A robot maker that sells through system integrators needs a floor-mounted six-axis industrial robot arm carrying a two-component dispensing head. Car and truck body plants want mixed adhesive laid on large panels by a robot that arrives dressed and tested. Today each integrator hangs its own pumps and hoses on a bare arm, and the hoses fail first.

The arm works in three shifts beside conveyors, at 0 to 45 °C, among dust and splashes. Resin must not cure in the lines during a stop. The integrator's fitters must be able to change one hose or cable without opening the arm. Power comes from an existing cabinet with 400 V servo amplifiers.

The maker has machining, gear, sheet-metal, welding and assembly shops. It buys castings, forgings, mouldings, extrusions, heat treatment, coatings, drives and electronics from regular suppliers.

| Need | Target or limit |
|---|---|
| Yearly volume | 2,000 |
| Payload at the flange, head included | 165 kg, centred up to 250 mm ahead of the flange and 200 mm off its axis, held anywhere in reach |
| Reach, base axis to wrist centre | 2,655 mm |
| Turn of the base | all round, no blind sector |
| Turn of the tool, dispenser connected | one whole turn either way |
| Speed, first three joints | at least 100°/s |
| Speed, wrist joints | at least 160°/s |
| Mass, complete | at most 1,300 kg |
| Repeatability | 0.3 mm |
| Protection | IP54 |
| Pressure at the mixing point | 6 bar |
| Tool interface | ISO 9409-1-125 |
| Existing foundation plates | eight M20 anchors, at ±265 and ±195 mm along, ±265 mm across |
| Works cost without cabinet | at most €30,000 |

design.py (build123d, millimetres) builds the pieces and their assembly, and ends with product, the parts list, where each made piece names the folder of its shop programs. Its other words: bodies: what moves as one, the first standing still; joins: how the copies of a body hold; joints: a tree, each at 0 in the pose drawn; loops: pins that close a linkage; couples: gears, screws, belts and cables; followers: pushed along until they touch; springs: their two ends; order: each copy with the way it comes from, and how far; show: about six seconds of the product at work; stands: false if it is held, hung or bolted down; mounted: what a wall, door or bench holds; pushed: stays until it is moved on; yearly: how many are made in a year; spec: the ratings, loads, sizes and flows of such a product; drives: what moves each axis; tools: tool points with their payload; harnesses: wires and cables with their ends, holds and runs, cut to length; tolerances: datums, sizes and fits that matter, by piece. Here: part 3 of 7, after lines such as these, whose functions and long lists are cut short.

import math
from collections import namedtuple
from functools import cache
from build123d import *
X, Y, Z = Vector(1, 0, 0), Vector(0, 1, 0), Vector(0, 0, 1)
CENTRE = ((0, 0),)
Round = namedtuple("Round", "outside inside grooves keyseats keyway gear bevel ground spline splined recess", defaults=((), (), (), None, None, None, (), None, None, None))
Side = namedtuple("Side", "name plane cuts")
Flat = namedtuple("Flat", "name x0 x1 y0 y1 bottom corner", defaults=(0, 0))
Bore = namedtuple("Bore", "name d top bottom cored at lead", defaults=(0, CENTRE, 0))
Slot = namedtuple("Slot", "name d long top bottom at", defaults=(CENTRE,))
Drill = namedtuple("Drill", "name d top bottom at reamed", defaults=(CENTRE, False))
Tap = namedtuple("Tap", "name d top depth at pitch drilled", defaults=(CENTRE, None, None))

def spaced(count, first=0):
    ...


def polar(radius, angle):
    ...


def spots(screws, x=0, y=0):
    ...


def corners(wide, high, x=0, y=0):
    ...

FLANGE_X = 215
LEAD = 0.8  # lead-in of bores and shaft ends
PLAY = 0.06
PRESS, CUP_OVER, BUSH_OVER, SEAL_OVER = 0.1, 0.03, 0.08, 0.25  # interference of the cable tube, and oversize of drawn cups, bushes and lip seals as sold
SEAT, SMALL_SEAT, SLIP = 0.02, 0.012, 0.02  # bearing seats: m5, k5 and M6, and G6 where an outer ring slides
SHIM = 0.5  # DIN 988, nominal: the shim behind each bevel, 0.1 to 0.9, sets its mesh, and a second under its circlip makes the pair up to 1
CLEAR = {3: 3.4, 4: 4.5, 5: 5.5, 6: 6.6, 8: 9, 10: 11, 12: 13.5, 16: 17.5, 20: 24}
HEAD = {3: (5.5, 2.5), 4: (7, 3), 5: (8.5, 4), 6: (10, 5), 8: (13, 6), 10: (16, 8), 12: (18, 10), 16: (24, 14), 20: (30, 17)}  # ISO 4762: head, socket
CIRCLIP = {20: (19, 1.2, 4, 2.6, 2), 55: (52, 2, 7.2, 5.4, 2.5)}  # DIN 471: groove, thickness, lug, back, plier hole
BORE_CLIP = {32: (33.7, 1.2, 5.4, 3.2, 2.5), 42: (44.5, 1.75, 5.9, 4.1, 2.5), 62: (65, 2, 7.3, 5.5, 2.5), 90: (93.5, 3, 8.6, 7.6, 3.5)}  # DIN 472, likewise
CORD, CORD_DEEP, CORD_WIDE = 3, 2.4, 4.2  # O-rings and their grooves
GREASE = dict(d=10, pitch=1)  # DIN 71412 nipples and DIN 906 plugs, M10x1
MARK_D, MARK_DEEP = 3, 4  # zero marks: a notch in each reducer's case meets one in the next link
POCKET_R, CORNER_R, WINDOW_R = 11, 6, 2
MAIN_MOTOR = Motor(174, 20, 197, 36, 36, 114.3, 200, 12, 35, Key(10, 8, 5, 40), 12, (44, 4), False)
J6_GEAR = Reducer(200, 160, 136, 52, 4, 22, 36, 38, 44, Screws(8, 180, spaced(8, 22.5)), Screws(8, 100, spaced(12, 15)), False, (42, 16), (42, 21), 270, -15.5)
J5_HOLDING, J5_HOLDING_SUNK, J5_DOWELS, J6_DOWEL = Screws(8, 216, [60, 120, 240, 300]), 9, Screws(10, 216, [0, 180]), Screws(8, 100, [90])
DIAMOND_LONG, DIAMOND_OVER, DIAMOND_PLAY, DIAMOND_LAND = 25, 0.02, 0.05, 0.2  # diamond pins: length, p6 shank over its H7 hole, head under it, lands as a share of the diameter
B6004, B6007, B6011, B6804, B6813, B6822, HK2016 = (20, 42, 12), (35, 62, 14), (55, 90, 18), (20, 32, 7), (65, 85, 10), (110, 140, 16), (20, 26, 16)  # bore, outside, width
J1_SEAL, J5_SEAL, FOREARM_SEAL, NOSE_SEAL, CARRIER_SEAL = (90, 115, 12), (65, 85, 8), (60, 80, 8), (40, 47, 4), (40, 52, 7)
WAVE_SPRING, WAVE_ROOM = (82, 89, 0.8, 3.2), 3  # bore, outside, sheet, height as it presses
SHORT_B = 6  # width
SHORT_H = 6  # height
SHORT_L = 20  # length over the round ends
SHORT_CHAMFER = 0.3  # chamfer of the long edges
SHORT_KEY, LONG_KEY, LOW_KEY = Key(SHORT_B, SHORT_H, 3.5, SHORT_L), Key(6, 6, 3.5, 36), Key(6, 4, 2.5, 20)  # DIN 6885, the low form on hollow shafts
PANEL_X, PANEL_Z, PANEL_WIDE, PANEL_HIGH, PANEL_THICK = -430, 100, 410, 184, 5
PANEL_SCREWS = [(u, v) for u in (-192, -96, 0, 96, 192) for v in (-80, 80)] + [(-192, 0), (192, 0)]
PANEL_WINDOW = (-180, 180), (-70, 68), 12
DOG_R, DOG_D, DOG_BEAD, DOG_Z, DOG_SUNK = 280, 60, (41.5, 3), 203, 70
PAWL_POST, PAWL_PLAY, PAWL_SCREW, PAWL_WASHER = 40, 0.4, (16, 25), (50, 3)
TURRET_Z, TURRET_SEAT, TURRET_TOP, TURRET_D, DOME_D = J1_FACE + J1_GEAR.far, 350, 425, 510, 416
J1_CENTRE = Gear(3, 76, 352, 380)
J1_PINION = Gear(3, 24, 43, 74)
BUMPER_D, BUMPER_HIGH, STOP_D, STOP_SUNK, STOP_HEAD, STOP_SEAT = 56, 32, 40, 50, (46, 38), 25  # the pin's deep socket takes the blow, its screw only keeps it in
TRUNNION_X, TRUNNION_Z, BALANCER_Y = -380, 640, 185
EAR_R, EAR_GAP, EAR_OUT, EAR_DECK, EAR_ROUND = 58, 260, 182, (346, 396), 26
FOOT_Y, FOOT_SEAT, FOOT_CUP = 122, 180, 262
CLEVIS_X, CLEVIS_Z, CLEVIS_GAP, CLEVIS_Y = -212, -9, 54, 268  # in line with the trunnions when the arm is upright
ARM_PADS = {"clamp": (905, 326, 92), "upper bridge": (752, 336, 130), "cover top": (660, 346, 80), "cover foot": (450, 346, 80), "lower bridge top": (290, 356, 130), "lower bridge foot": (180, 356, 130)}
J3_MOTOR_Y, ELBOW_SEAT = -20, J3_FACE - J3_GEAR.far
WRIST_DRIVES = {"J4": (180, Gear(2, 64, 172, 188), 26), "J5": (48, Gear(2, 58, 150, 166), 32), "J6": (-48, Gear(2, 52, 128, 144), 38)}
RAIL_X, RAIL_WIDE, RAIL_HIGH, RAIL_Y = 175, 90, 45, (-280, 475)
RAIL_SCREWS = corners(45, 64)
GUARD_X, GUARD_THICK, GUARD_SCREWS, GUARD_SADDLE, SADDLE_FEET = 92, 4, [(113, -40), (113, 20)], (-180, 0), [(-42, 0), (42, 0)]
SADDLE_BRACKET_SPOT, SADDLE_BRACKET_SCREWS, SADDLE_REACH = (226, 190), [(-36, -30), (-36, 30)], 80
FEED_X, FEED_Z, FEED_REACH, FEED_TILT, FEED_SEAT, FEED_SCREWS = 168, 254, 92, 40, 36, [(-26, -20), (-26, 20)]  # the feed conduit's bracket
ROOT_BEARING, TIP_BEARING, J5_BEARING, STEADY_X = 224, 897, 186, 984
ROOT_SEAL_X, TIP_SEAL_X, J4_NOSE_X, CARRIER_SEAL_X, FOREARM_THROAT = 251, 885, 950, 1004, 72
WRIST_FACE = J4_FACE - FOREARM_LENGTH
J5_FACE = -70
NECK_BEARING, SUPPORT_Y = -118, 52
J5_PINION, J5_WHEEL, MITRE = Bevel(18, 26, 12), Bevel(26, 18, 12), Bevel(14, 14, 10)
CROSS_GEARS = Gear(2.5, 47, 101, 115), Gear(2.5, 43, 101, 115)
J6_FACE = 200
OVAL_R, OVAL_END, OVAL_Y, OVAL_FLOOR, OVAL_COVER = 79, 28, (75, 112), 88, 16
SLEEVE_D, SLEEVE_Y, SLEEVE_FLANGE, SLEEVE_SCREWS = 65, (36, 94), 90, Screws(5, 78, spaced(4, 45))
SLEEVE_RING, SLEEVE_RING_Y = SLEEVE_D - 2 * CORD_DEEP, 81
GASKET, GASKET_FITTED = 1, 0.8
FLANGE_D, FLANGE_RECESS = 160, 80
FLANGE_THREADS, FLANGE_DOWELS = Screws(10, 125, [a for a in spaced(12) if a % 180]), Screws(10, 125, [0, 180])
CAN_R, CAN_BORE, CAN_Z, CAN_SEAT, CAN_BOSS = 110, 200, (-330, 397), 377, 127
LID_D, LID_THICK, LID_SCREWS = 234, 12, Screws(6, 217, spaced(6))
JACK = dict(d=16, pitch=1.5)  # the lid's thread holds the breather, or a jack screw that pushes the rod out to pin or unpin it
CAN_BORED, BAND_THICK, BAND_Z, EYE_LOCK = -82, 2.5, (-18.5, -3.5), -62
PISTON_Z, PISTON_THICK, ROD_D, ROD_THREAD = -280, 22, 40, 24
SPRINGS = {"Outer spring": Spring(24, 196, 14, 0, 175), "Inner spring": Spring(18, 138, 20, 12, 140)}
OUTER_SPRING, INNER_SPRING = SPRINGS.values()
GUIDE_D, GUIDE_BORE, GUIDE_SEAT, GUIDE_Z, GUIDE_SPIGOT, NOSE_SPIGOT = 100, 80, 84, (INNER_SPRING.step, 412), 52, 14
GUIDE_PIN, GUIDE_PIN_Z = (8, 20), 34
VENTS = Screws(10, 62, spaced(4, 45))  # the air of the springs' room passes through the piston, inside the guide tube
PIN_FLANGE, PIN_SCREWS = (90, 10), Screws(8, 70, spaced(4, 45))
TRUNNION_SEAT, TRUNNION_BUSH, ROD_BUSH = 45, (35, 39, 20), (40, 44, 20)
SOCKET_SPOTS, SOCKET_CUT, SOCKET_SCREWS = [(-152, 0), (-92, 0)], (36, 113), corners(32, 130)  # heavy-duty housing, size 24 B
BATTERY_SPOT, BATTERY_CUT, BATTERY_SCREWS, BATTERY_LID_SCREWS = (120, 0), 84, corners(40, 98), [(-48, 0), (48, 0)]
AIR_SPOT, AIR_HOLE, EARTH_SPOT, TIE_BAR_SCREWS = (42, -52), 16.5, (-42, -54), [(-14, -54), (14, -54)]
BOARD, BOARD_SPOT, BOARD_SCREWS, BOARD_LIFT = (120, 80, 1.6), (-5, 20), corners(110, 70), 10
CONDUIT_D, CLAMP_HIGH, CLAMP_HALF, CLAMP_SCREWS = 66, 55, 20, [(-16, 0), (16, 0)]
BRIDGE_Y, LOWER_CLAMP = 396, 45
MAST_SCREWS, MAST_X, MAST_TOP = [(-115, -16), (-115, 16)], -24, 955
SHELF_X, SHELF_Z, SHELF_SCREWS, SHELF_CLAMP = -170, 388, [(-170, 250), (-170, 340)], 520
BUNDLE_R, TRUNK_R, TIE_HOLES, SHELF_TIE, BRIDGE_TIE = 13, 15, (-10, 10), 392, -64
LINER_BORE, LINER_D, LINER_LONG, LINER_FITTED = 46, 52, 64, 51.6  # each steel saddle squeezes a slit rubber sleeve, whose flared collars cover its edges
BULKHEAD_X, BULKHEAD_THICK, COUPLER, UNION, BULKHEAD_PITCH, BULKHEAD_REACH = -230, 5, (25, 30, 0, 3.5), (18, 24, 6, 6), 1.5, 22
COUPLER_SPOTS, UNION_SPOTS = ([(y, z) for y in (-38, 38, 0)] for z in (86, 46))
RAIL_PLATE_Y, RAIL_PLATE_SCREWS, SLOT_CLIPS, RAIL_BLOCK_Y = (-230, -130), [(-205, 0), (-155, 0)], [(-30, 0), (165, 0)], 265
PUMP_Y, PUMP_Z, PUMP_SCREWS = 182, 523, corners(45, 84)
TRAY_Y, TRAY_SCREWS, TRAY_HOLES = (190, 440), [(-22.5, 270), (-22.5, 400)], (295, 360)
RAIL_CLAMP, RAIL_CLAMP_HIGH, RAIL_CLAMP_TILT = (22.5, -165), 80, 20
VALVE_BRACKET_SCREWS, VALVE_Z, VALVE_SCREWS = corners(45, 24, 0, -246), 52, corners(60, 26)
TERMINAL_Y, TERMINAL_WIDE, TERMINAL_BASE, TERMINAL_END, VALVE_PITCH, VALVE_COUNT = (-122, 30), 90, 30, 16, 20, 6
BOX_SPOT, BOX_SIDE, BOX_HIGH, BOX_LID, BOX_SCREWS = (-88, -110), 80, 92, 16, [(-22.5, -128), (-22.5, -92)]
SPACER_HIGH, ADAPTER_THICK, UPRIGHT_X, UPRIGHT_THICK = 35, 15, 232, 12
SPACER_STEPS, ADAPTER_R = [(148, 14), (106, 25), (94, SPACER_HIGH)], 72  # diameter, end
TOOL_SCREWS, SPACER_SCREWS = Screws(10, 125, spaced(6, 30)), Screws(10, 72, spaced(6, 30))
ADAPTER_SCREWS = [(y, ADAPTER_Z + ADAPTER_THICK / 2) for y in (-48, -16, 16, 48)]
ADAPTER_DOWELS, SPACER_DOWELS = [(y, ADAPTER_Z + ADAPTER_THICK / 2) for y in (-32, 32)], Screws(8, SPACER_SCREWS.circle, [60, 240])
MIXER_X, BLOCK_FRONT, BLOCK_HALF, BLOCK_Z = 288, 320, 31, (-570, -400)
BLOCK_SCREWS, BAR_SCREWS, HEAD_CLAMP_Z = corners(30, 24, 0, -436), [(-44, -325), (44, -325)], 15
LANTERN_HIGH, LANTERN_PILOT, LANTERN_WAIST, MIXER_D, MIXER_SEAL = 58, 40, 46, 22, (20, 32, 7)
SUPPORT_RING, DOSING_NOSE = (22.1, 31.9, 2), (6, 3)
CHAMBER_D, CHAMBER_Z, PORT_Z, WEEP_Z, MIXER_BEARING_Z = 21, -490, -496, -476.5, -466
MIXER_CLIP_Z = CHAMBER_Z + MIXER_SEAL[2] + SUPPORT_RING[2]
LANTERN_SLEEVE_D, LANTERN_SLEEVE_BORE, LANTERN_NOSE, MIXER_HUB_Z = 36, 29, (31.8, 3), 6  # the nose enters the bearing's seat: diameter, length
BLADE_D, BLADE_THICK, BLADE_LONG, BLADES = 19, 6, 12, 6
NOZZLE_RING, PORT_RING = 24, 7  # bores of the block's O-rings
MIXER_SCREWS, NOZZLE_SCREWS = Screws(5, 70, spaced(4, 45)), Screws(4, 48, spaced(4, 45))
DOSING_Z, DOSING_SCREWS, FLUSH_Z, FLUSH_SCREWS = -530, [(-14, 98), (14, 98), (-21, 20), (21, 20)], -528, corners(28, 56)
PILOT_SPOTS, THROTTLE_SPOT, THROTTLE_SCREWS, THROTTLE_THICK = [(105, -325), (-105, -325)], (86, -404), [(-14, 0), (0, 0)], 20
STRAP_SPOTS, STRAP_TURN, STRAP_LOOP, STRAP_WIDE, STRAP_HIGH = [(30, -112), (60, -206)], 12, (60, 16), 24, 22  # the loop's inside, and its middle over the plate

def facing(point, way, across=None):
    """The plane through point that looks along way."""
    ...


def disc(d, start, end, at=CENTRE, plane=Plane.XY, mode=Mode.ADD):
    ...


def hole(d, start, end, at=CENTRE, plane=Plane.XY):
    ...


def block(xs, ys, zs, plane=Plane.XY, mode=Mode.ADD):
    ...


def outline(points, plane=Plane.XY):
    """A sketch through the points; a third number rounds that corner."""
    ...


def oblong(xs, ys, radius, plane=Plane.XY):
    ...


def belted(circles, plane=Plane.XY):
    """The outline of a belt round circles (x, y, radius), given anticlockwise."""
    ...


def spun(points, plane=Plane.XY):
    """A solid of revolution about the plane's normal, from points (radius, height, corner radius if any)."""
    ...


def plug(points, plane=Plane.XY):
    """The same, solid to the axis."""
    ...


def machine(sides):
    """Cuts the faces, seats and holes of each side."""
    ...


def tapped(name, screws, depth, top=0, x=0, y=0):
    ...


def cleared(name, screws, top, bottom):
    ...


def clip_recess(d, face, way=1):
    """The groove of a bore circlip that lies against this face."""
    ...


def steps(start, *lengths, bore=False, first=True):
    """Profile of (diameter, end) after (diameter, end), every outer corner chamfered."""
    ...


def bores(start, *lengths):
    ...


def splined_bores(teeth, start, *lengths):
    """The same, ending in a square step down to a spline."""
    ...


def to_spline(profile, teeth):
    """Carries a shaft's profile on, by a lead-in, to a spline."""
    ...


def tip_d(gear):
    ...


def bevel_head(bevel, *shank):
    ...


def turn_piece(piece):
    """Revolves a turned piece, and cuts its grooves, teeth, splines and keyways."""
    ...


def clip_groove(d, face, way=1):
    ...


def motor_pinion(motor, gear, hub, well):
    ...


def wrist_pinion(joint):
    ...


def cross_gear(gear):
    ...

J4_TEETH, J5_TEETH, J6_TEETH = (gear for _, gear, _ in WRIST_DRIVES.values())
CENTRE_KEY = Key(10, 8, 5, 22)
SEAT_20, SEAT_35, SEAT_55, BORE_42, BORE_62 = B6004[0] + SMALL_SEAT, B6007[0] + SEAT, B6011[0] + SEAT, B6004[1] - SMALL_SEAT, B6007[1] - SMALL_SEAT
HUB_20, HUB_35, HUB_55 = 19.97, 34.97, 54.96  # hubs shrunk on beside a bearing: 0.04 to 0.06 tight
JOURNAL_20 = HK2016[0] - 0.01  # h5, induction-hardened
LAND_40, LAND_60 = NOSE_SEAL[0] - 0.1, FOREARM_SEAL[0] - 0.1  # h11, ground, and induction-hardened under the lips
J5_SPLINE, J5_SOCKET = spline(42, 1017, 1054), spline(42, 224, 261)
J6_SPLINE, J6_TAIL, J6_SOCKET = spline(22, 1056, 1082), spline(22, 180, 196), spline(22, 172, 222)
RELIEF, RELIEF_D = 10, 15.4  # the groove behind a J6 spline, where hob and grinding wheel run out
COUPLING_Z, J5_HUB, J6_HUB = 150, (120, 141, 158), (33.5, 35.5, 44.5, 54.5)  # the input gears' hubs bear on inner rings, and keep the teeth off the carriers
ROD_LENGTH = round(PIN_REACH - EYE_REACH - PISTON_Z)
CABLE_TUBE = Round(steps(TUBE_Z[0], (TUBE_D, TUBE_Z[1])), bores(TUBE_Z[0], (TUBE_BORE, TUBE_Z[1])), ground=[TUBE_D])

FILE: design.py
CENTRE_GEAR = Round(steps(J1_CENTRE.start, (tip_d(J1_CENTRE), J1_CENTRE.end - 2), (126, J1_CENTRE.end)), bores(J1_CENTRE.start, (110, J1_CENTRE.end)),
                    keyway=(110, CENTRE_KEY, J1_CENTRE.start, J1_CENTRE.end), gear=J1_CENTRE, ground=[-110])
J1_MOTOR_PINION = motor_pinion(MAIN_MOTOR, J1_PINION, 56, 46)
J4_MOTOR_PINION, J5_MOTOR_PINION, J6_MOTOR_PINION = map(wrist_pinion, WRIST_DRIVES)
J4_DRIVE_GEAR = Round(steps(J4_TEETH.start, (tip_d(J4_TEETH), J4_TEETH.end), (78, 214), (68, ROOT_BEARING)), bores(J4_TEETH.start, (BORE_62, 200), (HUB_55, ROOT_BEARING)),
                      keyway=(55, LOW_KEY, 200, ROOT_BEARING), gear=J4_TEETH, ground=[-BORE_62, -HUB_55], recess=clip_recess(B6007[1], J5_BEARING, -1))
J5_DRIVE_GEAR = Round(steps(J5_TEETH.start - 5, (54, J5_TEETH.start), (tip_d(J5_TEETH), J5_TEETH.end), (54, 171), (47, J5_BEARING)), bores(J5_TEETH.start - 5, (BORE_42, 162), (HUB_35, J5_BEARING)),
                      keyway=(35, LOW_KEY, 162, J5_BEARING), gear=J5_TEETH, ground=[-BORE_42, -HUB_35], recess=clip_recess(B6004[1], J5_TEETH.start, -1))
J6_DRIVE_GEAR = Round(steps(J6_TEETH.start, (tip_d(J6_TEETH), J6_TEETH.end), (30, 150)), bores(J6_TEETH.start, (20, 150)), keyway=(20, SHORT_KEY, J6_TEETH.start, 150), gear=J6_TEETH, ground=[-20])
J4_SHAFT = Round(steps(201, (SEAT_55, 242), (LAND_60, TIP_BEARING), (SEAT_55, J4_NOSE_X)), [(44, 201), (44, J4_NOSE_X - NOSE_SEAL[2]), (NOSE_SEAL[1], J4_NOSE_X - NOSE_SEAL[2]), (NOSE_SEAL[1], J4_NOSE_X)],
                 [clip_groove(55, 943)], [(55, 213, LOW_KEY), (55, 929, LOW_KEY)], ground=[SEAT_55])
J5_SHAFT = Round(steps(163, (SEAT_35, 200), (LAND_40, J5_SPLINE.start - 12), (tip_d(J5_SPLINE), J5_SPLINE.end)),
                 [(25, 163), (25, STEADY_X), (HK2016[1] - SEAT, STEADY_X), (HK2016[1] - SEAT, STEADY_X + HK2016[2] + 1), (26.2, STEADY_X + HK2016[2] + 2), (26.2, J5_SPLINE.end)],
                 [(40, 31.4, J5_SPLINE.start - 12, J5_SPLINE.start)], [(35, 175, LOW_KEY)], ground=[SEAT_35], spline=J5_SPLINE)
# A needle bearing in the J5 shaft's nose steadies the J6 shaft: it whirls at 3,860 rpm and runs at 2,815 at most
J6_SHAFT = Round(to_spline(steps(124, (SEAT_20, 162), (22, STEADY_X - 6), (JOURNAL_20, J6_SPLINE.start - RELIEF)), J6_SPLINE),
                 grooves=[clip_groove(20, J6_TEETH.start, -1), (20, RELIEF_D, J6_SPLINE.start - RELIEF, J6_SPLINE.start)], keyseats=[(20, 139, SHORT_KEY)], ground=[SEAT_20, JOURNAL_20], spline=J6_SPLINE)

J5_BEVEL_PINION = Round(bevel_head(J5_PINION, (61, 100 - SHIM), (SEAT_55, J5_SOCKET.end)), splined_bores(J5_SOCKET, bevel_head(J5_PINION)[0][1], (BORE_42, 66), (36, J5_SOCKET.start)),
                        [clip_groove(55, SHIM - WRIST_FACE), (55, 54.5, 124, 231)], bevel=J5_PINION, ground=[SEAT_55, -BORE_42], splined=J5_SOCKET)
J5_BEVEL_WHEEL = Round(bevel_head(J5_WHEEL, (44, 52), (28, -J5_FACE - SHIM), (SEAT_20, 162)), grooves=[clip_groove(20, J5_HUB[-1] + SHIM)], keyseats=[(20, 139, LONG_KEY)], bevel=J5_WHEEL, ground=[SEAT_20])
J5_BEVEL_WHEEL_SIDES = [Side("front", facing((0, 0, bevel_head(J5_WHEEL)[0][1]), -Z), [Bore("room for the mitre pinion", 72, 0, -6)])]
J6_BEVEL_PINION = Round(to_spline(bevel_head(MITRE, (28, 42 - SHIM), (SEAT_20, J6_TAIL.start - RELIEF)), J6_TAIL),
                        grooves=[clip_groove(20, 66 + SHIM), clip_groove(20, COUPLING_Z, -1), (20, RELIEF_D, J6_TAIL.start - RELIEF, J6_TAIL.start)], bevel=MITRE, ground=[SEAT_20], spline=J6_TAIL)
CROSS_SHAFT = Round(bevel_head(MITRE, (28, SLEEVE_Y[0] - SHIM), (SEAT_20, 119)), grooves=[clip_groove(20, CROSS_GEARS[0].end + SHIM)], keyseats=[(20, 104.5, SHORT_KEY)], bevel=MITRE, ground=[SEAT_20])
J6_BEVEL_WHEEL = Round(bevel_head(MITRE, (28, J6_HUB[0] - SHIM), (SEAT_20, 87)), grooves=[clip_groove(20, 83.5 + SHIM)], keyseats=[(20, 44, SHORT_KEY)], bevel=MITRE, ground=[SEAT_20])
PIVOT_GEAR, FRONT_GEAR = map(cross_gear, CROSS_GEARS)
NECK_SPACER = Round(steps(-NECK_BEARING, (63, -WRIST_FACE - B6011[2])), bores(-NECK_BEARING, (55.4, -WRIST_FACE - B6011[2])))
COUPLING = Round(steps(COUPLING_Z, (30, J6_SOCKET.end)), splined_bores(J6_SOCKET, COUPLING_Z, (HUB_20, J6_SOCKET.start)), splined=J6_SOCKET)
CROSS_SLEEVE = Round(steps(SLEEVE_Y[0], (SLEEVE_D - 0.02, OVAL_FLOOR), (SLEEVE_FLANGE, SLEEVE_Y[1])), bores(SLEEVE_Y[0], (BORE_42, SLEEVE_Y[0] + 12), (37, SLEEVE_Y[1] - 12), (BORE_42, SLEEVE_Y[1])),
                     [(SLEEVE_D, SLEEVE_RING, SLEEVE_RING_Y - CORD_WIDE / 2, SLEEVE_RING_Y + CORD_WIDE / 2)])
CROSS_SLEEVE_SIDES = [Side("flange", Plane.XY.offset(SLEEVE_Y[1]), [cleared("screw holes", SLEEVE_SCREWS, 0, OVAL_FLOOR - SLEEVE_Y[1])])]
TOOL_FLANGE = Round(steps(J6_FACE - 3, (FLANGE_D, FLANGE_X)), bores(J6_FACE - 3, (J6_GEAR.hub, J6_FACE), (0, FLANGE_X - 6), (FLANGE_RECESS, FLANGE_X)))
TOOL_FLANGE_SIDES = [Side("face", Plane.XY.offset(FLANGE_X), [
    Bore("screw seats", 14, 0, -8.5, at=spots(J6_GEAR.hub_screws)), cleared("screw holes", J6_GEAR.hub_screws, -8.5, J6_FACE - FLANGE_X),
    tapped("tool threads", FLANGE_THREADS, FLANGE_X - J6_FACE + 3), Drill("dowel holes", 10, 0, J6_FACE - FLANGE_X, spots(FLANGE_DOWELS), True),
    Drill("carrier dowel hole", J6_DOWEL.d, 0, J6_FACE - FLANGE_X, spots(J6_DOWEL), True), Bore("zero mark", MARK_D, 0, J6_FACE - FLANGE_X - 3, at=[(1 - FLANGE_D / 2, 0)])])]
BALANCER_ROD = Round(steps(-PISTON_THICK - 24, (ROD_THREAD, 0), (ROD_D - PLAY, ROD_LENGTH), (ROD_THREAD, ROD_LENGTH + 32)), grooves=[(ROD_THREAD, 19.5, -20, -13), (ROD_THREAD, 19.5, ROD_LENGTH, ROD_LENGTH + 7)])
BALANCER_PISTON = Round(steps(-PISTON_THICK, (CAN_BORE - 2, 0), (OUTER_SPRING.outside - 2 * OUTER_SPRING.wire - 1, INNER_SPRING.step), (GUIDE_SEAT + PRESS, GUIDE_SPIGOT)),
                        bores(-PISTON_THICK, (ROD_THREAD + 0.3, 0), (ROD_D + 0.3, GUIDE_SPIGOT)), [(CAN_BORE - 2, CAN_BORE - 2 * BAND_THICK - 0.1, BAND_Z[0] - 0.1, BAND_Z[1] + 0.1)])
SPRING_GUIDE = Round([(GUIDE_D - 1, GUIDE_Z[0]), (GUIDE_D, GUIDE_Z[0] + 0.5), (GUIDE_D, GUIDE_Z[1] - 20), (GUIDE_D - 10, GUIDE_Z[1])],
                     [(GUIDE_SEAT + 1, GUIDE_Z[0]), (GUIDE_SEAT, GUIDE_Z[0] + 0.5), (GUIDE_SEAT, GUIDE_SPIGOT + 1), (GUIDE_BORE, GUIDE_SPIGOT + 1), (GUIDE_BORE, GUIDE_Z[1])])
SPRING_GUIDE_SIDES, PISTON_SIDES = ([Side(name, facing(way * d / 2 + Z * GUIDE_PIN_Z, way), [Drill("pin hole", GUIDE_PIN[0], 0, -13, reamed=True)]) for name, way in (("left", Y), ("right", -Y))]
                                    for d in (GUIDE_D, GUIDE_SEAT + PRESS))
PISTON_BACK = Side("back", facing((0, 0, -PISTON_THICK), -Z), [Drill("vents", VENTS.d, 0, -PISTON_THICK - GUIDE_SPIGOT, spots(VENTS))])
PIN_FACE, PIN_HOLES = Plane.XY.offset(PIN_FLANGE[1]), cleared("screw holes", PIN_SCREWS, 0, -PIN_FLANGE[1])
TRUNNION_PIN_SIDES = [Side("flange", PIN_FACE, [PIN_HOLES, Tap("grease way", top=0, depth=10, drilled=PIN_FLANGE[1] + EAR_OUT - CAN_BOSS + 18, **GREASE)])]
CLEVIS_PIN_SIDES = [Side("flange", PIN_FACE, [PIN_HOLES, Tap("grease way", top=0, depth=10, drilled=PIN_FLANGE[1] + CLEVIS_Y - BALANCER_Y + 3, **GREASE)]),
                    Side("journal", facing((0, ROD_D / 2, BALANCER_Y - CLEVIS_Y), Y), [Drill("grease hole", 4, 0, 2 - ROD_D / 2)])]
TRUNNION_PIN = Round(steps(CAN_BOSS - EAR_OUT - 18, (TRUNNION_BUSH[0] - PLAY, CAN_BOSS + 0.3 - EAR_OUT), (TRUNNION_SEAT - PLAY, 0), PIN_FLANGE), ground=[TRUNNION_BUSH[0] - PLAY])
CLEVIS_PIN = Round(steps(FOOT_Y + 2 - CLEVIS_Y, (ROD_D - PLAY, 0), PIN_FLANGE), ground=[ROD_D - PLAY])
STOP_PIN = Round(steps(-STOP_SUNK, (STOP_D - SLIP, BUMPER_HIGH), STOP_HEAD), bores(-STOP_SUNK, (CLEAR[12], STOP_SEAT), (20, STOP_HEAD[1])))
STOP_DOG = Round(steps(DOG_Z - DOG_BEAD[1], (DOG_BEAD[0], DOG_Z + BUMPER_HIGH), (DOG_D + 0.05, TURRET_Z + DOG_SUNK)), grooves=[(DOG_D, STOP_D, DOG_Z, DOG_Z + BUMPER_HIGH)])
TOOL_SPACER = Round(steps(-5, (FLANGE_RECESS - PLAY, 0), *SPACER_STEPS), bores(-5, (50, SPACER_HIGH)))
TOOL_SPACER_SIDES = [Side("flange side", facing((0, 0, 0), -Z), [cleared("screw holes", TOOL_SCREWS, 0, -SPACER_STEPS[0][1]), Drill("dowel hole", 10, 0, -SPACER_STEPS[0][1], spots(FLANGE_DOWELS)[:1], True)]),
                     Side("head side", Plane.XY.offset(SPACER_HIGH), [tapped("adapter threads", SPACER_SCREWS, 22), Drill("dowel holes", SPACER_DOWELS.d, 0, -11, spots(SPACER_DOWELS), True)])]
LANTERN_FOOT = MIXER_BEARING_Z - BLOCK_Z[1]
LANTERN = Round(steps(LANTERN_FOOT, (LANTERN_NOSE[0], LANTERN_FOOT + LANTERN_NOSE[1]), (LANTERN_SLEEVE_D, -6), (LANTERN_PILOT - PLAY, 0), (80, 8), (60, LANTERN_HIGH)),
                steps(LANTERN_FOOT, (LANTERN_SLEEVE_BORE, 0), (34, LANTERN_HIGH - 4), (50, LANTERN_HIGH), bore=True, first=False), [(80, LANTERN_WAIST, 8, LANTERN_HIGH - 12)])
LANTERN_SIDES = [Side("flange", facing((0, 0, 0), -Z), [cleared("screw holes", MIXER_SCREWS, 0, -8)]),
                 *[Side(name, facing(way * LANTERN_WAIST / 2 + Z * 29, way), [Slot("window", 16, 14, 0, -10)]) for name, way in (("front", X), ("back", -X))]]
MIXER_TOP = BLOCK_Z[1] + LANTERN_HIGH
BLADE_Z = [MIXER_TOP - PORT_Z + 3 + k * BLADE_LONG for k in range(BLADES)]
MIXER = Round(steps(MIXER_HUB_Z, (MIXER_D, MIXER_TOP - MIXER_BEARING_Z), (SEAT_20, MIXER_TOP - CHAMBER_Z + 1), (BLADE_D, BLADE_Z[-1] + BLADE_LONG / 2)), bores(MIXER_HUB_Z, (11, 32), (0, BLADE_Z[-1] + BLADE_LONG / 2)),
              [clip_groove(20, MIXER_TOP - MIXER_BEARING_Z + B6804[2])], ground=[SEAT_20])
MIXER_SIDES = [Side("hub", facing((MIXER_D / 2, 0, 18), X, Z), [Tap("set screw", 5, 0, 8)]),
               *[Side(f"blade faces {k + 1}", facing(way * BLADE_D / 2, way, Z), [Slot("blades", BLADE_LONG, 2 * BLADE_D, 0, (BLADE_THICK - BLADE_D) / 2, [(z, 0) for z in BLADE_Z[k % 2::2]])]) for k, way in enumerate((X, Y, -X, -Y))]]
NOZZLE = Round([(12, -30), (22, -20), *steps(-10, (22, -8), (60, 0), first=False)], [(5, -30), (5, 0)])
NOZZLE_SIDES = [Side("tip", facing((0, 0, -30), -Z), [Tap("needle thread", 6, 0, 9), cleared("screw holes", NOZZLE_SCREWS, -22, -30)])]


def make_cable_tube():
    with BuildPart() as tube:
        turn_piece(CABLE_TUBE)
    return tube.part


def make_centre_gear():
    with BuildPart() as gear:
        turn_piece(CENTRE_GEAR)
    return gear.part


def make_j1_motor_pinion():
    with BuildPart() as pinion:
        turn_piece(J1_MOTOR_PINION)
    return pinion.part


def make_j4_motor_pinion():
    with BuildPart() as pinion:
        turn_piece(J4_MOTOR_PINION)
    return pinion.part


def make_j5_motor_pinion():
    with BuildPart() as pinion:
        turn_piece(J5_MOTOR_PINION)
    return pinion.part


def make_j6_motor_pinion():
    with BuildPart() as pinion:
        turn_piece(J6_MOTOR_PINION)
    return pinion.part


def make_j4_drive_gear():
    with BuildPart() as gear:
        turn_piece(J4_DRIVE_GEAR)
    return gear.part


def make_j5_drive_gear():
    with BuildPart() as gear:
        turn_piece(J5_DRIVE_GEAR)
    return gear.part


def make_j6_drive_gear():
    with BuildPart() as gear:
        turn_piece(J6_DRIVE_GEAR)
    return gear.part


def make_j4_shaft():
    with BuildPart() as shaft:
        turn_piece(J4_SHAFT)
    return shaft.part


def make_j5_shaft():
    with BuildPart() as shaft:
        turn_piece(J5_SHAFT)
    return shaft.part


def make_j6_shaft():
    with BuildPart() as shaft:
        turn_piece(J6_SHAFT)
    return shaft.part


def make_j5_bevel_pinion():
    with BuildPart() as pinion:
        turn_piece(J5_BEVEL_PINION)
    return pinion.part


def make_j5_bevel_wheel():
    with BuildPart() as wheel:
        turn_piece(J5_BEVEL_WHEEL)
        machine(J5_BEVEL_WHEEL_SIDES)
    return wheel.part


def make_j6_bevel_pinion():
    with BuildPart() as pinion:
        turn_piece(J6_BEVEL_PINION)
    return pinion.part


def make_cross_shaft():
    with BuildPart() as shaft:
        turn_piece(CROSS_SHAFT)
    return shaft.part


def make_j6_bevel_wheel():
    with BuildPart() as wheel:
        turn_piece(J6_BEVEL_WHEEL)
    return wheel.part


def make_pivot_gear():
    with BuildPart() as gear:
        turn_piece(PIVOT_GEAR)
    return gear.part


def make_front_gear():
    with BuildPart() as gear:
        turn_piece(FRONT_GEAR)
    return gear.part


def make_neck_spacer():
    with BuildPart() as spacer:
        turn_piece(NECK_SPACER)
    return spacer.part


def make_coupling():
    with BuildPart() as coupling:
        turn_piece(COUPLING)
    return coupling.part


def make_cross_sleeve():
    with BuildPart() as sleeve:
        turn_piece(CROSS_SLEEVE)
        machine(CROSS_SLEEVE_SIDES)
    return sleeve.part


def make_tool_flange():
    with BuildPart() as flange:
        turn_piece(TOOL_FLANGE)
        machine(TOOL_FLANGE_SIDES)
    return flange.part


def make_balancer_rod():
    with BuildPart() as rod:
        turn_piece(BALANCER_ROD)
    return rod.part


def make_balancer_piston():
    with BuildPart() as piston:
        turn_piece(BALANCER_PISTON)
        machine([*PISTON_SIDES, PISTON_BACK])
    return piston.part


def make_spring_guide():
    with BuildPart() as guide:
        turn_piece(SPRING_GUIDE)
        machine(SPRING_GUIDE_SIDES)
    return guide.part


def make_trunnion_pin():
    with BuildPart() as pin:
        turn_piece(TRUNNION_PIN)
        machine(TRUNNION_PIN_SIDES)
    return pin.part


def make_clevis_pin():
    with BuildPart() as pin:
        turn_piece(CLEVIS_PIN)
        machine(CLEVIS_PIN_SIDES)
    return pin.part


def make_stop_pin():
    with BuildPart() as pin:
        turn_piece(STOP_PIN)
    return pin.part


def make_stop_dog():
    with BuildPart() as dog:
        turn_piece(STOP_DOG)
    return dog.part


def make_tool_spacer():
    with BuildPart() as spacer:
        turn_piece(TOOL_SPACER)
        machine(TOOL_SPACER_SIDES)
    return spacer.part


def make_lantern():
    with BuildPart() as lantern:
        turn_piece(LANTERN)
        machine(LANTERN_SIDES)
    return lantern.part


def make_mixer():
    with BuildPart() as mixer:
        turn_piece(MIXER)
        machine(MIXER_SIDES)
    return mixer.part


def make_nozzle():
    with BuildPart() as nozzle:
        turn_piece(NOZZLE)
        machine(NOZZLE_SIDES)
    return nozzle.part


# ---- Sheet pieces: the section's underside as (x, z), thickness, extent in y, holes (x, y, z, diameter), corners cut off (leg, side, along the leg, across)
Folded = namedtuple("Folded", "section thick ys holes cropped", defaults=((),))


def hat(half, high, foot, thick, ys, holes):
    """A saddle with two feet; half and high are its inside."""
    return Folded([(-foot, 0), (-half, 0), (-half, high), (half, high), (half, 0), (foot, 0)], thick, ys, holes)


def screw_holes(d, at, z=0):
    return [(x, y, z, CLEAR[d]) for x, y in at]


def bridge(pad, wide, rows, clamp, ties=(), eye=None):
    _, face, apart = ARM_PADS[pad]
    high = BRIDGE_Y - face - 3
    holes = screw_holes(8, [(k * apart / 2, y) for k in (-1, 1) for y in rows]) + screw_holes(8, [(x, clamp) for x, _ in CLAMP_SCREWS] + [(x, BRIDGE_TIE) for x in ties], high)
    return hat(46, high, 80, 3, (-wide / 2, wide / 2), holes + [(x, 0, high / 2, eye) for x in (-46, 46) if eye])


def legs(piece):
    """Start, direction and length of each leg of a folded piece."""
    points = [Vector(x, 0, z) for x, z in piece.section]
    return [(a, (b - a).normalized(), (b - a).length) for a, b in zip(points, points[1:])]


def fold(piece):
    """Extrudes the section, bent at an inside radius of one thickness, and pierces it."""
    t, spans = piece.thick, legs(piece)
    ups = [way.cross(Y) for _, way, _ in spans]
    under, over = [], []
    for k, (x, z) in enumerate(piece.section):
        before, after = ups[max(k - 1, 0)], ups[min(k, len(ups) - 1)]
        shift, turn = (before + after) * (t / (1 + before.dot(after))), after.cross(before).Y
        under.append((x, z, *[2 * t if turn > 0 else t] * (abs(turn) > 0.01)))
        over.append((x + shift.X, z + shift.Z, *[t if turn > 0 else 2 * t] * (abs(turn) > 0.01)))
    extrude(outline(under + over[::-1], Plane.XZ.offset(-piece.ys[0])), piece.ys[1] - piece.ys[0], dir=Y)
    for x, y, z, d in piece.holes:
        hole(d, -1, t + 1, plane=facing((x, y, z), ups[leg_of(piece, x, z)]))
    for leg, side, along, across in piece.cropped:
        start, way, length = spans[leg]
        end, edge, inward = (length if leg else 0), piece.ys[side], 1 - 2 * side
        corner = outline([(end, edge), (end + (-along if leg else along), edge), (end, edge + inward * across)], Plane(start, way, ups[leg]))
        extrude(corner, t + 1, both=True, mode=Mode.SUBTRACT)


def leg_of(piece, x, z):
    point = Vector(x, 0, z)
    return next(k for k, (start, way, length) in enumerate(legs(piece)) if (point - start).cross(way).length < 0.01 and 0 < (point - start).dot(way) < length)


CLAMP_FEET = [(k * ARM_PADS["clamp"][2] / 2, 0) for k in (-1, 1)]
COVER_FEET = corners(ARM_PADS["cover top"][2], ARM_PADS["cover top"][0] - ARM_PADS["cover foot"][0])
BRIDGE_ROW = (ARM_PADS["lower bridge top"][0] - ARM_PADS["lower bridge foot"][0]) / 2
HARNESS_CLAMP = hat(LINER_D / 2, LINER_FITTED, 58, 2, (-22, 22), screw_holes(8, CLAMP_FEET))
CABLE_SADDLE = hat(LINER_D / 2, LINER_FITTED, 51, 2, HARNESS_CLAMP.ys, screw_holes(5, SADDLE_FEET))
CABLE_COVER = hat(26, 35, 52, 2, (-125, 125), screw_holes(8, COVER_FEET))
UPPER_BRIDGE, LOWER_BRIDGE = bridge("upper bridge", 56, [0], 0, eye=12), bridge("lower bridge top", 150, [-BRIDGE_ROW, BRIDGE_ROW], LOWER_CLAMP, TIE_HOLES)
MOTOR_GUARD = Folded([(GUARD_X, 225), (GUARD_X, 0), (124, 0)], GUARD_THICK, (-135, 53), screw_holes(8, GUARD_SCREWS) + [(GUARD_X, -95, 135, 24)], [(0, 0, 65, 75), (0, 1, 28, 22)])
GUARD_SIDES = [Side("front", facing((GUARD_X + GUARD_THICK, GUARD_SADDLE[1], J3_MOTOR_Y - GUARD_SADDLE[0]), X), [Tap("saddle threads", 5, 0, GUARD_THICK + 2, SADDLE_FEET)])]
SADDLE_BRACKET = Folded([(-52, 0), (0, 0), (0, SADDLE_REACH + 22)], GUARD_THICK, (-52, 52), screw_holes(8, SADDLE_BRACKET_SCREWS), [(0, side, 12, 12) for side in (0, 1)])
SADDLE_BRACKET_SIDES = [GUARD_SIDES[0]._replace(plane=facing((0, 0, SADDLE_REACH), X))]
HARNESS_MAST = Folded([(-135, 0), (-72, 0), (-72, 230), (MAST_X, 300), (MAST_X, MAST_TOP - TURRET_TOP)], 8, (-30, 30), screw_holes(8, MAST_SCREWS))
HARNESS_SHELF = Folded([(225, 0), (SHELF_CLAMP + 45, 0)], 6, (-35, 35), screw_holes(8, [(y, 0) for _, y in SHELF_SCREWS] + [(SHELF_CLAMP + x, 0) for x, _ in CLAMP_SCREWS] + [(SHELF_TIE + k, k) for k in TIE_HOLES]))
BULKHEAD = Folded([(BULKHEAD_X, 112), (BULKHEAD_X, 0), (35, 0)], BULKHEAD_THICK, (-60, 60),
                  screw_holes(8, [(y, x) for x, y in CLAMP_SCREWS]) + [(BULKHEAD_X, y, z, size[0] + 0.5) for size, at in ((COUPLER, COUPLER_SPOTS), (UNION, UNION_SPOTS)) for y, z in at])
RAIL_PLATE = Folded([(y, 0) for y in RAIL_PLATE_Y], 4, (-18, 40), screw_holes(8, RAIL_PLATE_SCREWS), [(0, 1, 8, 30), (-1, 1, 8, 30)])
TIE_BAR = Folded([(-66, 0), (-38, 0), (-38, 250)], 3, (-25, 25), screw_holes(5, [(v, u) for u, v in TIE_BAR_SCREWS]))
CABLE_TRAY = Folded([(-15, 38), (-15, 0), (43, 0), (43, 38)], 2, TRAY_Y, screw_holes(8, [(-x, y) for x, y in TRAY_SCREWS]) + [(-15, y, 24, 8) for y in TRAY_HOLES])
FEED_KNEE, FEED_WAY = Vector(0, 0, FEED_REACH), Z.rotate(Axis.Y, FEED_TILT)
FEED_SPOT, FEED_END = FEED_KNEE + FEED_WAY * FEED_SEAT, FEED_KNEE + FEED_WAY * (FEED_SEAT + 20)
FEED_BRACKET = Folded([(-40, 0), (0, 0), (0, FEED_REACH), (FEED_END.X, FEED_END.Z)], 4, (-34, 34),
                      screw_holes(8, FEED_SCREWS) + screw_holes(8, [(FEED_SPOT.X, x) for x, _ in CLAMP_SCREWS], FEED_SPOT.Z))
VALVE_BRACKET = Folded([(RAIL_Y[0] - 4, VALVE_Z + TERMINAL_Y[1]), (RAIL_Y[0] - 4, 0), (-220, 0)], 4, (-44, 44),
                       screw_holes(8, [(y, x) for x, y in VALVE_BRACKET_SCREWS]) + [(RAIL_Y[0] - 4, u, VALVE_Z + v, CLEAR[6]) for u, v in VALVE_SCREWS])
PILOT_BAR = Folded([(-120, 0), (120, 0)], 4, (-345, -305), screw_holes(6, BAR_SCREWS) + screw_holes(4, [(y, z + k) for y, z in PILOT_SPOTS for k in (-12, 12)]))


def make_harness_clamp():
    with BuildPart() as sheet:
        fold(HARNESS_CLAMP)
    return sheet.part


def make_cable_cover():
    with BuildPart() as sheet:
        fold(CABLE_COVER)
    return sheet.part


def make_upper_bridge():
    with BuildPart() as sheet:
        fold(UPPER_BRIDGE)
    return sheet.part


def make_lower_bridge():
    with BuildPart() as sheet:
        fold(LOWER_BRIDGE)
    return sheet.part


def make_motor_guard():
    with BuildPart() as sheet:
        fold(MOTOR_GUARD)
        machine(GUARD_SIDES)
    return sheet.part


def make_cable_saddle():
    with BuildPart() as sheet:
        fold(CABLE_SADDLE)
    return sheet.part


def make_saddle_bracket():
    with BuildPart() as sheet:
        fold(SADDLE_BRACKET)
        machine(SADDLE_BRACKET_SIDES)
    return sheet.part


def make_harness_mast():
    with BuildPart() as sheet:
        fold(HARNESS_MAST)
    return sheet.part


def make_harness_shelf():
    with BuildPart() as sheet:
        fold(HARNESS_SHELF)
    return sheet.part


def make_bulkhead():
    with BuildPart() as sheet:
        fold(BULKHEAD)
    return sheet.part


def make_rail_plate():
    with BuildPart() as sheet:
        fold(RAIL_PLATE)
    return sheet.part


def make_tie_bar():
    with BuildPart() as sheet:
        fold(TIE_BAR)
    return sheet.part


def make_cable_tray():
    with BuildPart() as sheet:
        fold(CABLE_TRAY)
    return sheet.part


def make_feed_bracket():
    with BuildPart() as sheet:
        fold(FEED_BRACKET)
    return sheet.part


def make_valve_bracket():
    with BuildPart() as sheet:
        fold(VALVE_BRACKET)
    return sheet.part


def make_pilot_bar():
    with BuildPart() as sheet:
        fold(PILOT_BAR)
    return sheet.part


def shifted(points, spot):
    return [(x + spot[0], y + spot[1]) for x, y in points]


PANEL_THREADS = [p for spot in SOCKET_SPOTS for p in shifted(SOCKET_SCREWS, spot)] + shifted(BATTERY_SCREWS, BATTERY_SPOT)
PANEL_SIDES = [Side("outside", Plane.XY.offset(PANEL_THICK), [
    Tap("socket and battery box threads", 4, 0, PANEL_THICK + 2, PANEL_THREADS + shifted(BATTERY_LID_SCREWS, BATTERY_SPOT)),
    Tap("board threads", 3, 0, PANEL_THICK + 2, shifted(BOARD_SCREWS, BOARD_SPOT)), Tap("tie bar and earth threads", 5, 0, PANEL_THICK + 2, [*TIE_BAR_SCREWS, EARTH_SPOT])])]


def make_connector_panel():
    with BuildPart() as panel:
        with BuildSketch():
            RectangleRounded(PANEL_WIDE, PANEL_HIGH, CORNER_R)
            with Locations(*SOCKET_SPOTS):
                RectangleRounded(*SOCKET_CUT, WINDOW_R, mode=Mode.SUBTRACT)
            with Locations(BATTERY_SPOT):
                RectangleRounded(BATTERY_CUT, BATTERY_CUT, WINDOW_R, mode=Mode.SUBTRACT)
        extrude(amount=PANEL_THICK)
        hole(CLEAR[6], 0, PANEL_THICK, PANEL_SCREWS)
        hole(AIR_HOLE, 0, PANEL_THICK, [AIR_SPOT])
        machine(PANEL_SIDES)
    return panel.part


def make_panel_gasket():
    with BuildPart() as gasket:
        with BuildSketch():
            RectangleRounded(PANEL_WIDE, PANEL_HIGH, CORNER_R)
            add(oblong(*PANEL_WINDOW), mode=Mode.SUBTRACT)
        extrude(amount=GASKET)
        hole(CLEAR[6], 0, GASKET, PANEL_SCREWS)
    return gasket.part


def make_encoder_board():
    with BuildPart() as board:
        with BuildSketch():
            Rectangle(*BOARD[:2])
        extrude(amount=BOARD[2])
        hole(3.2, 0, BOARD[2], BOARD_SCREWS)
    return board.part

LID_SIDES = [Side("outside", facing((0, 0, 0), -Z), [Tap("jack thread", top=0, depth=LID_THICK + 4, **JACK), cleared("screw holes", LID_SCREWS, 0, -LID_THICK)])]


def make_balancer_lid():
    with BuildPart() as lid:
        disc(LID_D, 0, LID_THICK)
        machine(LID_SIDES)
    return lid.part


def coil_spring(name):
    wire, outside, _, step, _ = SPRINGS[name]
    with BuildPart() as spring:
        disc(outside, 0, SPRING_FITTED - step)
        hole(outside - 2 * wire, 0, SPRING_FITTED - step)
    return spring.part


def make_outer_spring():
    return coil_spring("Outer spring")


def make_inner_spring():
    return coil_spring("Inner spring")


# ---- Equipment rail and mixing head
RAIL_HOLES = RAIL_SCREWS + shifted([(y, x) for x, y in CLAMP_SCREWS], RAIL_CLAMP)
RAIL_SIDES = [
    Side("top", Plane.XY.offset(RAIL_HIGH), [Drill("screw holes", CLEAR[8], 0, -RAIL_HIGH, RAIL_HOLES),
                                             Tap("threads", 8, 0, 16, shifted(PUMP_SCREWS, (0, PUMP_Y)) + VALVE_BRACKET_SCREWS + BOX_SCREWS)]),
    Side("underside", facing((0, 0, 0), -Z), [Tap("tray threads", 8, 0, 16, [(x, -y) for x, y in TRAY_SCREWS])])]
T_SLOT = [(0, -5), (4, -5), (4, -10), (12, -10), (12, 10), (4, 10), (4, 5), (0, 5)]
RAIL_EDGE = [(RAIL_WIDE / 2 - 2, 0), (RAIL_WIDE / 2, 2), *[(RAIL_WIDE / 2 - deep, RAIL_HIGH / 2 + z) for deep, z in T_SLOT], (RAIL_WIDE / 2, RAIL_HIGH - 2), (RAIL_WIDE / 2 - 2, RAIL_HIGH)]
RAIL_SECTION, RAIL_HOLLOW = RAIL_EDGE + [(-x, z) for x, z in RAIL_EDGE[::-1]], corners(28, 35, 0, RAIL_HIGH / 2)


def make_equipment_rail():
    with BuildPart() as rail:
        for points, mode in ((RAIL_SECTION, Mode.ADD), (RAIL_HOLLOW, Mode.SUBTRACT)):
            extrude(outline(points, Plane.XZ.offset(-RAIL_Y[0])), RAIL_Y[1] - RAIL_Y[0], dir=Y, mode=mode)
        machine(RAIL_SIDES)
    return rail.part


ADAPTER_SHAPE = [(0, 0, ADAPTER_R), (UPRIGHT_X - 3, -54, 4), (UPRIGHT_X - 3, 54, 4)]
ADAPTER_SIDES = [Side("top", Plane.XY.offset(ADAPTER_THICK), [cleared("screw holes", SPACER_SCREWS, 0, -ADAPTER_THICK), Drill("dowel holes", SPACER_DOWELS.d, 0, -ADAPTER_THICK, [(x, -y) for x, y in spots(SPACER_DOWELS)], True)]),
                 Side("front edge", facing((UPRIGHT_X, 0, ADAPTER_THICK / 2), X), [
                     Flat("edge", -70, 70, -ADAPTER_THICK, ADAPTER_THICK), Tap("upright threads", 8, 0, 22, [(y, 0) for y, _ in ADAPTER_SCREWS]), Drill("dowel holes", 8, 0, -11, [(y, 0) for y, _ in ADAPTER_DOWELS], True)])]


def make_adapter_plate():
    with BuildPart() as plate:
        extrude(belted(ADAPTER_SHAPE), ADAPTER_THICK, dir=Z)
        machine(ADAPTER_SIDES)
    return plate.part


UPRIGHT_SHAPE = [(-40, 40), (-40, -110), (-60, -150), (-60, -350), (-34, -400), (-34, -462), (34, -462), (34, -420), (96, -420), (96, -270), (112, -245), (112, -145), (40, -110), (40, 40)]
UPRIGHT_SIDES = [Side("front", Plane.XY.offset(UPRIGHT_THICK), [
    Drill("screw holes", CLEAR[8], 0, -UPRIGHT_THICK, ADAPTER_SCREWS + BLOCK_SCREWS + shifted(CLAMP_SCREWS, (0, HEAD_CLAMP_Z))), Tap("pilot bar threads", 6, 0, UPRIGHT_THICK + 2, BAR_SCREWS),
    Drill("strap and throttle holes", CLEAR[5], 0, -UPRIGHT_THICK, STRAP_SPOTS + shifted(THROTTLE_SCREWS, THROTTLE_SPOT)), Drill("dowel holes", 8, 0, -UPRIGHT_THICK, ADAPTER_DOWELS, True)])]


def make_upright_plate():
    with BuildPart() as plate:
        extrude(outline([(*p, CORNER_R) for p in UPRIGHT_SHAPE]), UPRIGHT_THICK, dir=Z)
        machine(UPRIGHT_SIDES)
    return plate.part


def ring_seat(bore, at=CENTRE):
    return Bore("O-ring seat", bore + 2 * CORD, 0, -CORD_DEEP, at=at)


DOSING_PORT, FLUSH_PORT = [(0, PORT_Z - DOSING_Z)], [(0, PORT_Z - FLUSH_Z)]
BLOCK_SIDES = [
    Side("top", facing((MIXER_X, 0, BLOCK_Z[1]), Z), [
        Bore("lantern pilot", LANTERN_PILOT, 0, -6.5, lead=0.5), Bore("shaft room", 37, -6.5, MIXER_BEARING_Z - BLOCK_Z[1] + 2),
        Bore("bearing and seal seat", B6804[1] + SLIP, MIXER_BEARING_Z - BLOCK_Z[1] + 2, CHAMBER_Z - BLOCK_Z[1], lead=LEAD), clip_recess(MIXER_SEAL[1], MIXER_CLIP_Z - BLOCK_Z[1]),
        Drill("mixing chamber", CHAMBER_D, CHAMBER_Z - BLOCK_Z[1], BLOCK_Z[0] - BLOCK_Z[1]), tapped("motor threads", MIXER_SCREWS, 12)]),
    Side("underside", facing((MIXER_X, 0, BLOCK_Z[0]), -Z), [ring_seat(NOZZLE_RING), tapped("nozzle threads", NOZZLE_SCREWS, 9.5)]),
    Side("back", facing((UPRIGHT_X + UPRIGHT_THICK, 0, 0), -X, -Y), [Tap("mounting threads", 8, 0, 16, BLOCK_SCREWS), Drill("weep hole", 4, 0, -30, [(0, WEEP_Z)])]),
    Side("front", facing((BLOCK_FRONT, 0, FLUSH_Z), X), [ring_seat(PORT_RING, FLUSH_PORT), Drill("flush port", 4, -CORD_DEEP, -24, FLUSH_PORT), Tap("valve threads", 4, 0, 9, FLUSH_SCREWS)]),
    *[Side(name, facing((MIXER_X, way.Y * BLOCK_HALF, DOSING_Z), way, X * -way.Y), [ring_seat(PORT_RING, DOSING_PORT), Drill("resin port", DOSING_NOSE[0], -CORD_DEEP, -24, DOSING_PORT, True), Tap("valve threads", 5, 0, 9.5, DOSING_SCREWS)]) for name, way in (("left", Y), ("right", -Y))]]


def make_mixing_block():
    with BuildPart() as body:
        block((UPRIGHT_X + UPRIGHT_THICK, BLOCK_FRONT), (-BLOCK_HALF, BLOCK_HALF), BLOCK_Z)
        machine(BLOCK_SIDES)
    return body.part


# ---- Standard parts
def hexagon(across, start, end, mode=Mode.ADD):
    with BuildSketch(Plane.XY.offset(start)) as flats:
        RegularPolygon(across / 2, 6, major_radius=False)
    extrude(flats.sketch, end - start, mode=mode)


def octagon(side, cut, start, end, plane=Plane.XY):
    """A square bar with its corners cut off."""
    with BuildSketch(plane.offset(start)) as section:
        Rectangle(side, side)
        chamfer(section.vertices(), cut)
    extrude(section.sketch, end - start)


@cache
def make_screw(d, length):
    head, socket = HEAD[d]
    with BuildPart() as screw:
        add(plug([(d / 2 - 0.4, -length), (d / 2, 0.4 - length), (d / 2, 0), (head / 2, 0), (head / 2, 0.9 * d), (head / 2 - 0.09 * d, d)]))
        hexagon(socket, 0.45 * d, d, Mode.SUBTRACT)
    return screw.part


def make_pawl_screw():
    washer, thick = PAWL_WASHER
    with BuildPart() as screw:
        with Locations((0, 0, thick)):
            add(make_screw(*PAWL_SCREW))
        disc(washer, 0, thick)
    return screw.part


@cache
def make_ring(bore, outside, wide):
    with BuildPart() as ring:
        disc(outside, 0, wide)
        hole(bore, 0, wide)
    return ring.part


def make_bush(bore, outside, wide):
    return make_ring(bore, outside + BUSH_OVER, wide)


def raceway(rim, wide):
    return [(rim, 0.3 * wide), (rim - 0.08 * wide, 0.38 * wide), (rim - 0.08 * wide, 0.62 * wide), (rim, 0.7 * wide)]


@cache
def make_inner_ring(bore, outside, wide):
    r, rim = bore / 2, bore / 2 + 0.15 * (outside - bore)
    return spun([(r + 0.6, 0), (rim, 0), *raceway(rim, wide), (rim, wide), (r + 0.6, wide), (r, wide - 0.6), (r, 0.6)])


@cache
def make_outer_ring(bore, outside, wide):
    """The outer ring with the room of its balls and cage."""
    low, high = bore / 2 + 0.15 * (outside - bore) + PLAY / 2, outside / 2 - 0.12 * (outside - bore)
    return spun([(low, 1), (high, 1), (high, 0), (outside / 2 - 0.5, 0), (outside / 2, 0.5), (outside / 2, wide - 0.5), (outside / 2 - 0.5, wide), (high, wide), (high, wide - 1), (low, wide - 1), *raceway(low, wide)[::-1]])


@cache
def make_lip_seal(shaft, outside, wide):
    r, rim, wall = shaft / 2, (outside + SEAL_OVER) / 2, min(2, (outside - shaft) / 7)
    return spun([(r + 0.75 * wall, 0), (rim, 0), (rim, wide), (rim - wall, wide), (rim - wall, wall), (r + 1.5 * wall, wall),
                 (r + 1.25 * wall, wide - wall / 2), (r - 0.1, wide - wall / 2), (r - 0.1, wide - 1.5 * wall)])


@cache
def make_o_ring(bore):
    with BuildPart() as ring:
        Torus((bore + CORD) / 2, CORD / 2)
    return ring.part


@cache
def make_key(key):
    with BuildPart() as bar:
        with BuildSketch(facing((-key.sunk, 0, 0), X, Z)):
            SlotOverall(key.length, key.wide)
        extrude(amount=key.high)
    return bar.part


def make_short_key():
    with BuildPart() as key:
        with BuildSketch():
            SlotOverall(SHORT_L, SHORT_B)
        extrude(amount=SHORT_H)
        chamfer(key.faces().sort_by(Axis.Z)[0].edges() + key.faces().sort_by(Axis.Z)[-1].edges(), SHORT_CHAMFER)
    return key.part


@cache
def make_circlip(d):
    floor, thick, lug, back, eye = CIRCLIP[d]
    inner, gap = floor / 2, 0.9 * lug
    across = (gap + lug) / 2
    with BuildPart() as clip:
        with BuildSketch() as flat:
            with Locations((0, 0.2 * back)):
                Circle(inner + 0.8 * back)
            with Locations((-across, -0.6 * inner), (across, -0.6 * inner)):
                Rectangle(lug, inner + lug, align=(Align.CENTER, Align.MAX))
            Circle(inner + lug, mode=Mode.INTERSECT)
            Circle(inner, mode=Mode.SUBTRACT)
            Rectangle(gap, inner + 2 * lug, align=(Align.CENTER, Align.MAX), mode=Mode.SUBTRACT)
            fillet(flat.vertices(), 0.15 * back)
            down = math.sqrt((inner + lug - eye) ** 2 - across**2)
            with Locations((-across, -down), (across, -down)):
                Circle(eye / 2, mode=Mode.SUBTRACT)
        extrude(amount=thick)
    return clip.part


@cache
def make_bore_clip(d):
    floor, thick, lug, back, eye = BORE_CLIP[d]
    outer, gap = floor / 2, 1.2 * lug
    across = (gap + lug) / 2
    with BuildPart() as clip:
        with BuildSketch():
            Circle(outer)
            with Locations((0, -0.2 * back)):
                Circle(outer - 0.8 * back, mode=Mode.SUBTRACT)
            Rectangle(gap + 2 * lug, outer, align=(Align.CENTER, Align.MAX))
            Circle(outer, mode=Mode.INTERSECT)
            Circle(outer - lug, mode=Mode.SUBTRACT)
            Rectangle(gap, floor, align=(Align.CENTER, Align.MAX), mode=Mode.SUBTRACT)
            down = math.sqrt((outer - lug / 2) ** 2 - across**2)
            with Locations((-across, -down), (across, -down)):
                Circle(eye / 2, mode=Mode.SUBTRACT)
        extrude(amount=thick)
    return clip.part


def make_dowel(d, length):
    return plug([(0.4 * d, 0), (d / 2, 0.1 * d), (d / 2, length - 0.1 * d), (0.4 * d, length)])


def make_diamond_pin(d, length):
    """Its head bears on two lands only, across y: beside a pilot it sets the angle, and leaves 0.12 each way along the radius."""
    r, head, land = (d + DIAMOND_OVER) / 2, (d - DIAMOND_PLAY) / 2, DIAMOND_LAND * d / 2
    with BuildPart() as pin:
        add(plug([(0.8 * r, 0), (r, 0.2 * r), (r, length / 2), (head, length / 2), (head, length - 0.2 * r), (0.8 * r, length)]))
        for side in (1, -1):
            relief = [(land, -r), (d, -r), (d, r), (land, r), (0.8 * r, 0)]
            extrude(outline([(side * x, y) for x, y in relief], Plane.XY.offset(length / 2)), length, dir=Z, mode=Mode.SUBTRACT)
    return pin.part


def make_wave_spring():
    bore, outside, sheet, high = WAVE_SPRING
    wave = (high - sheet) / 2
    rims = [Edge.make_spline([(*polar(d / 2, a), wave + polar(wave, 3 * a)[0]) for a in spaced(36)], periodic=True) for d in (bore, outside)]
    with BuildPart() as spring:
        extrude(Face.make_surface_from_curves(*rims), sheet, dir=Z)
    return spring.part


def make_guide_band():
    with BuildPart() as band:
        disc(CAN_BORE - 0.1, *BAND_Z)
        hole(CAN_BORE - 2 * BAND_THICK - 0.1, *BAND_Z)
        block((0, CAN_BORE), (-2, 2), BAND_Z, mode=Mode.SUBTRACT)
    return band.part


def make_breather():
    with BuildPart() as breather:
        add(plug([(JACK["d"] / 2, -10), (JACK["d"] / 2, 9, 2)]))
        hexagon(22, 0, 6)
        hole(6, -10, 5)
    return breather.part


def make_piston_nut():
    with BuildPart() as nut:
        hexagon(36, 0, 21.5)
        hole(ROD_THREAD, 0, 21.5)
    return nut.part
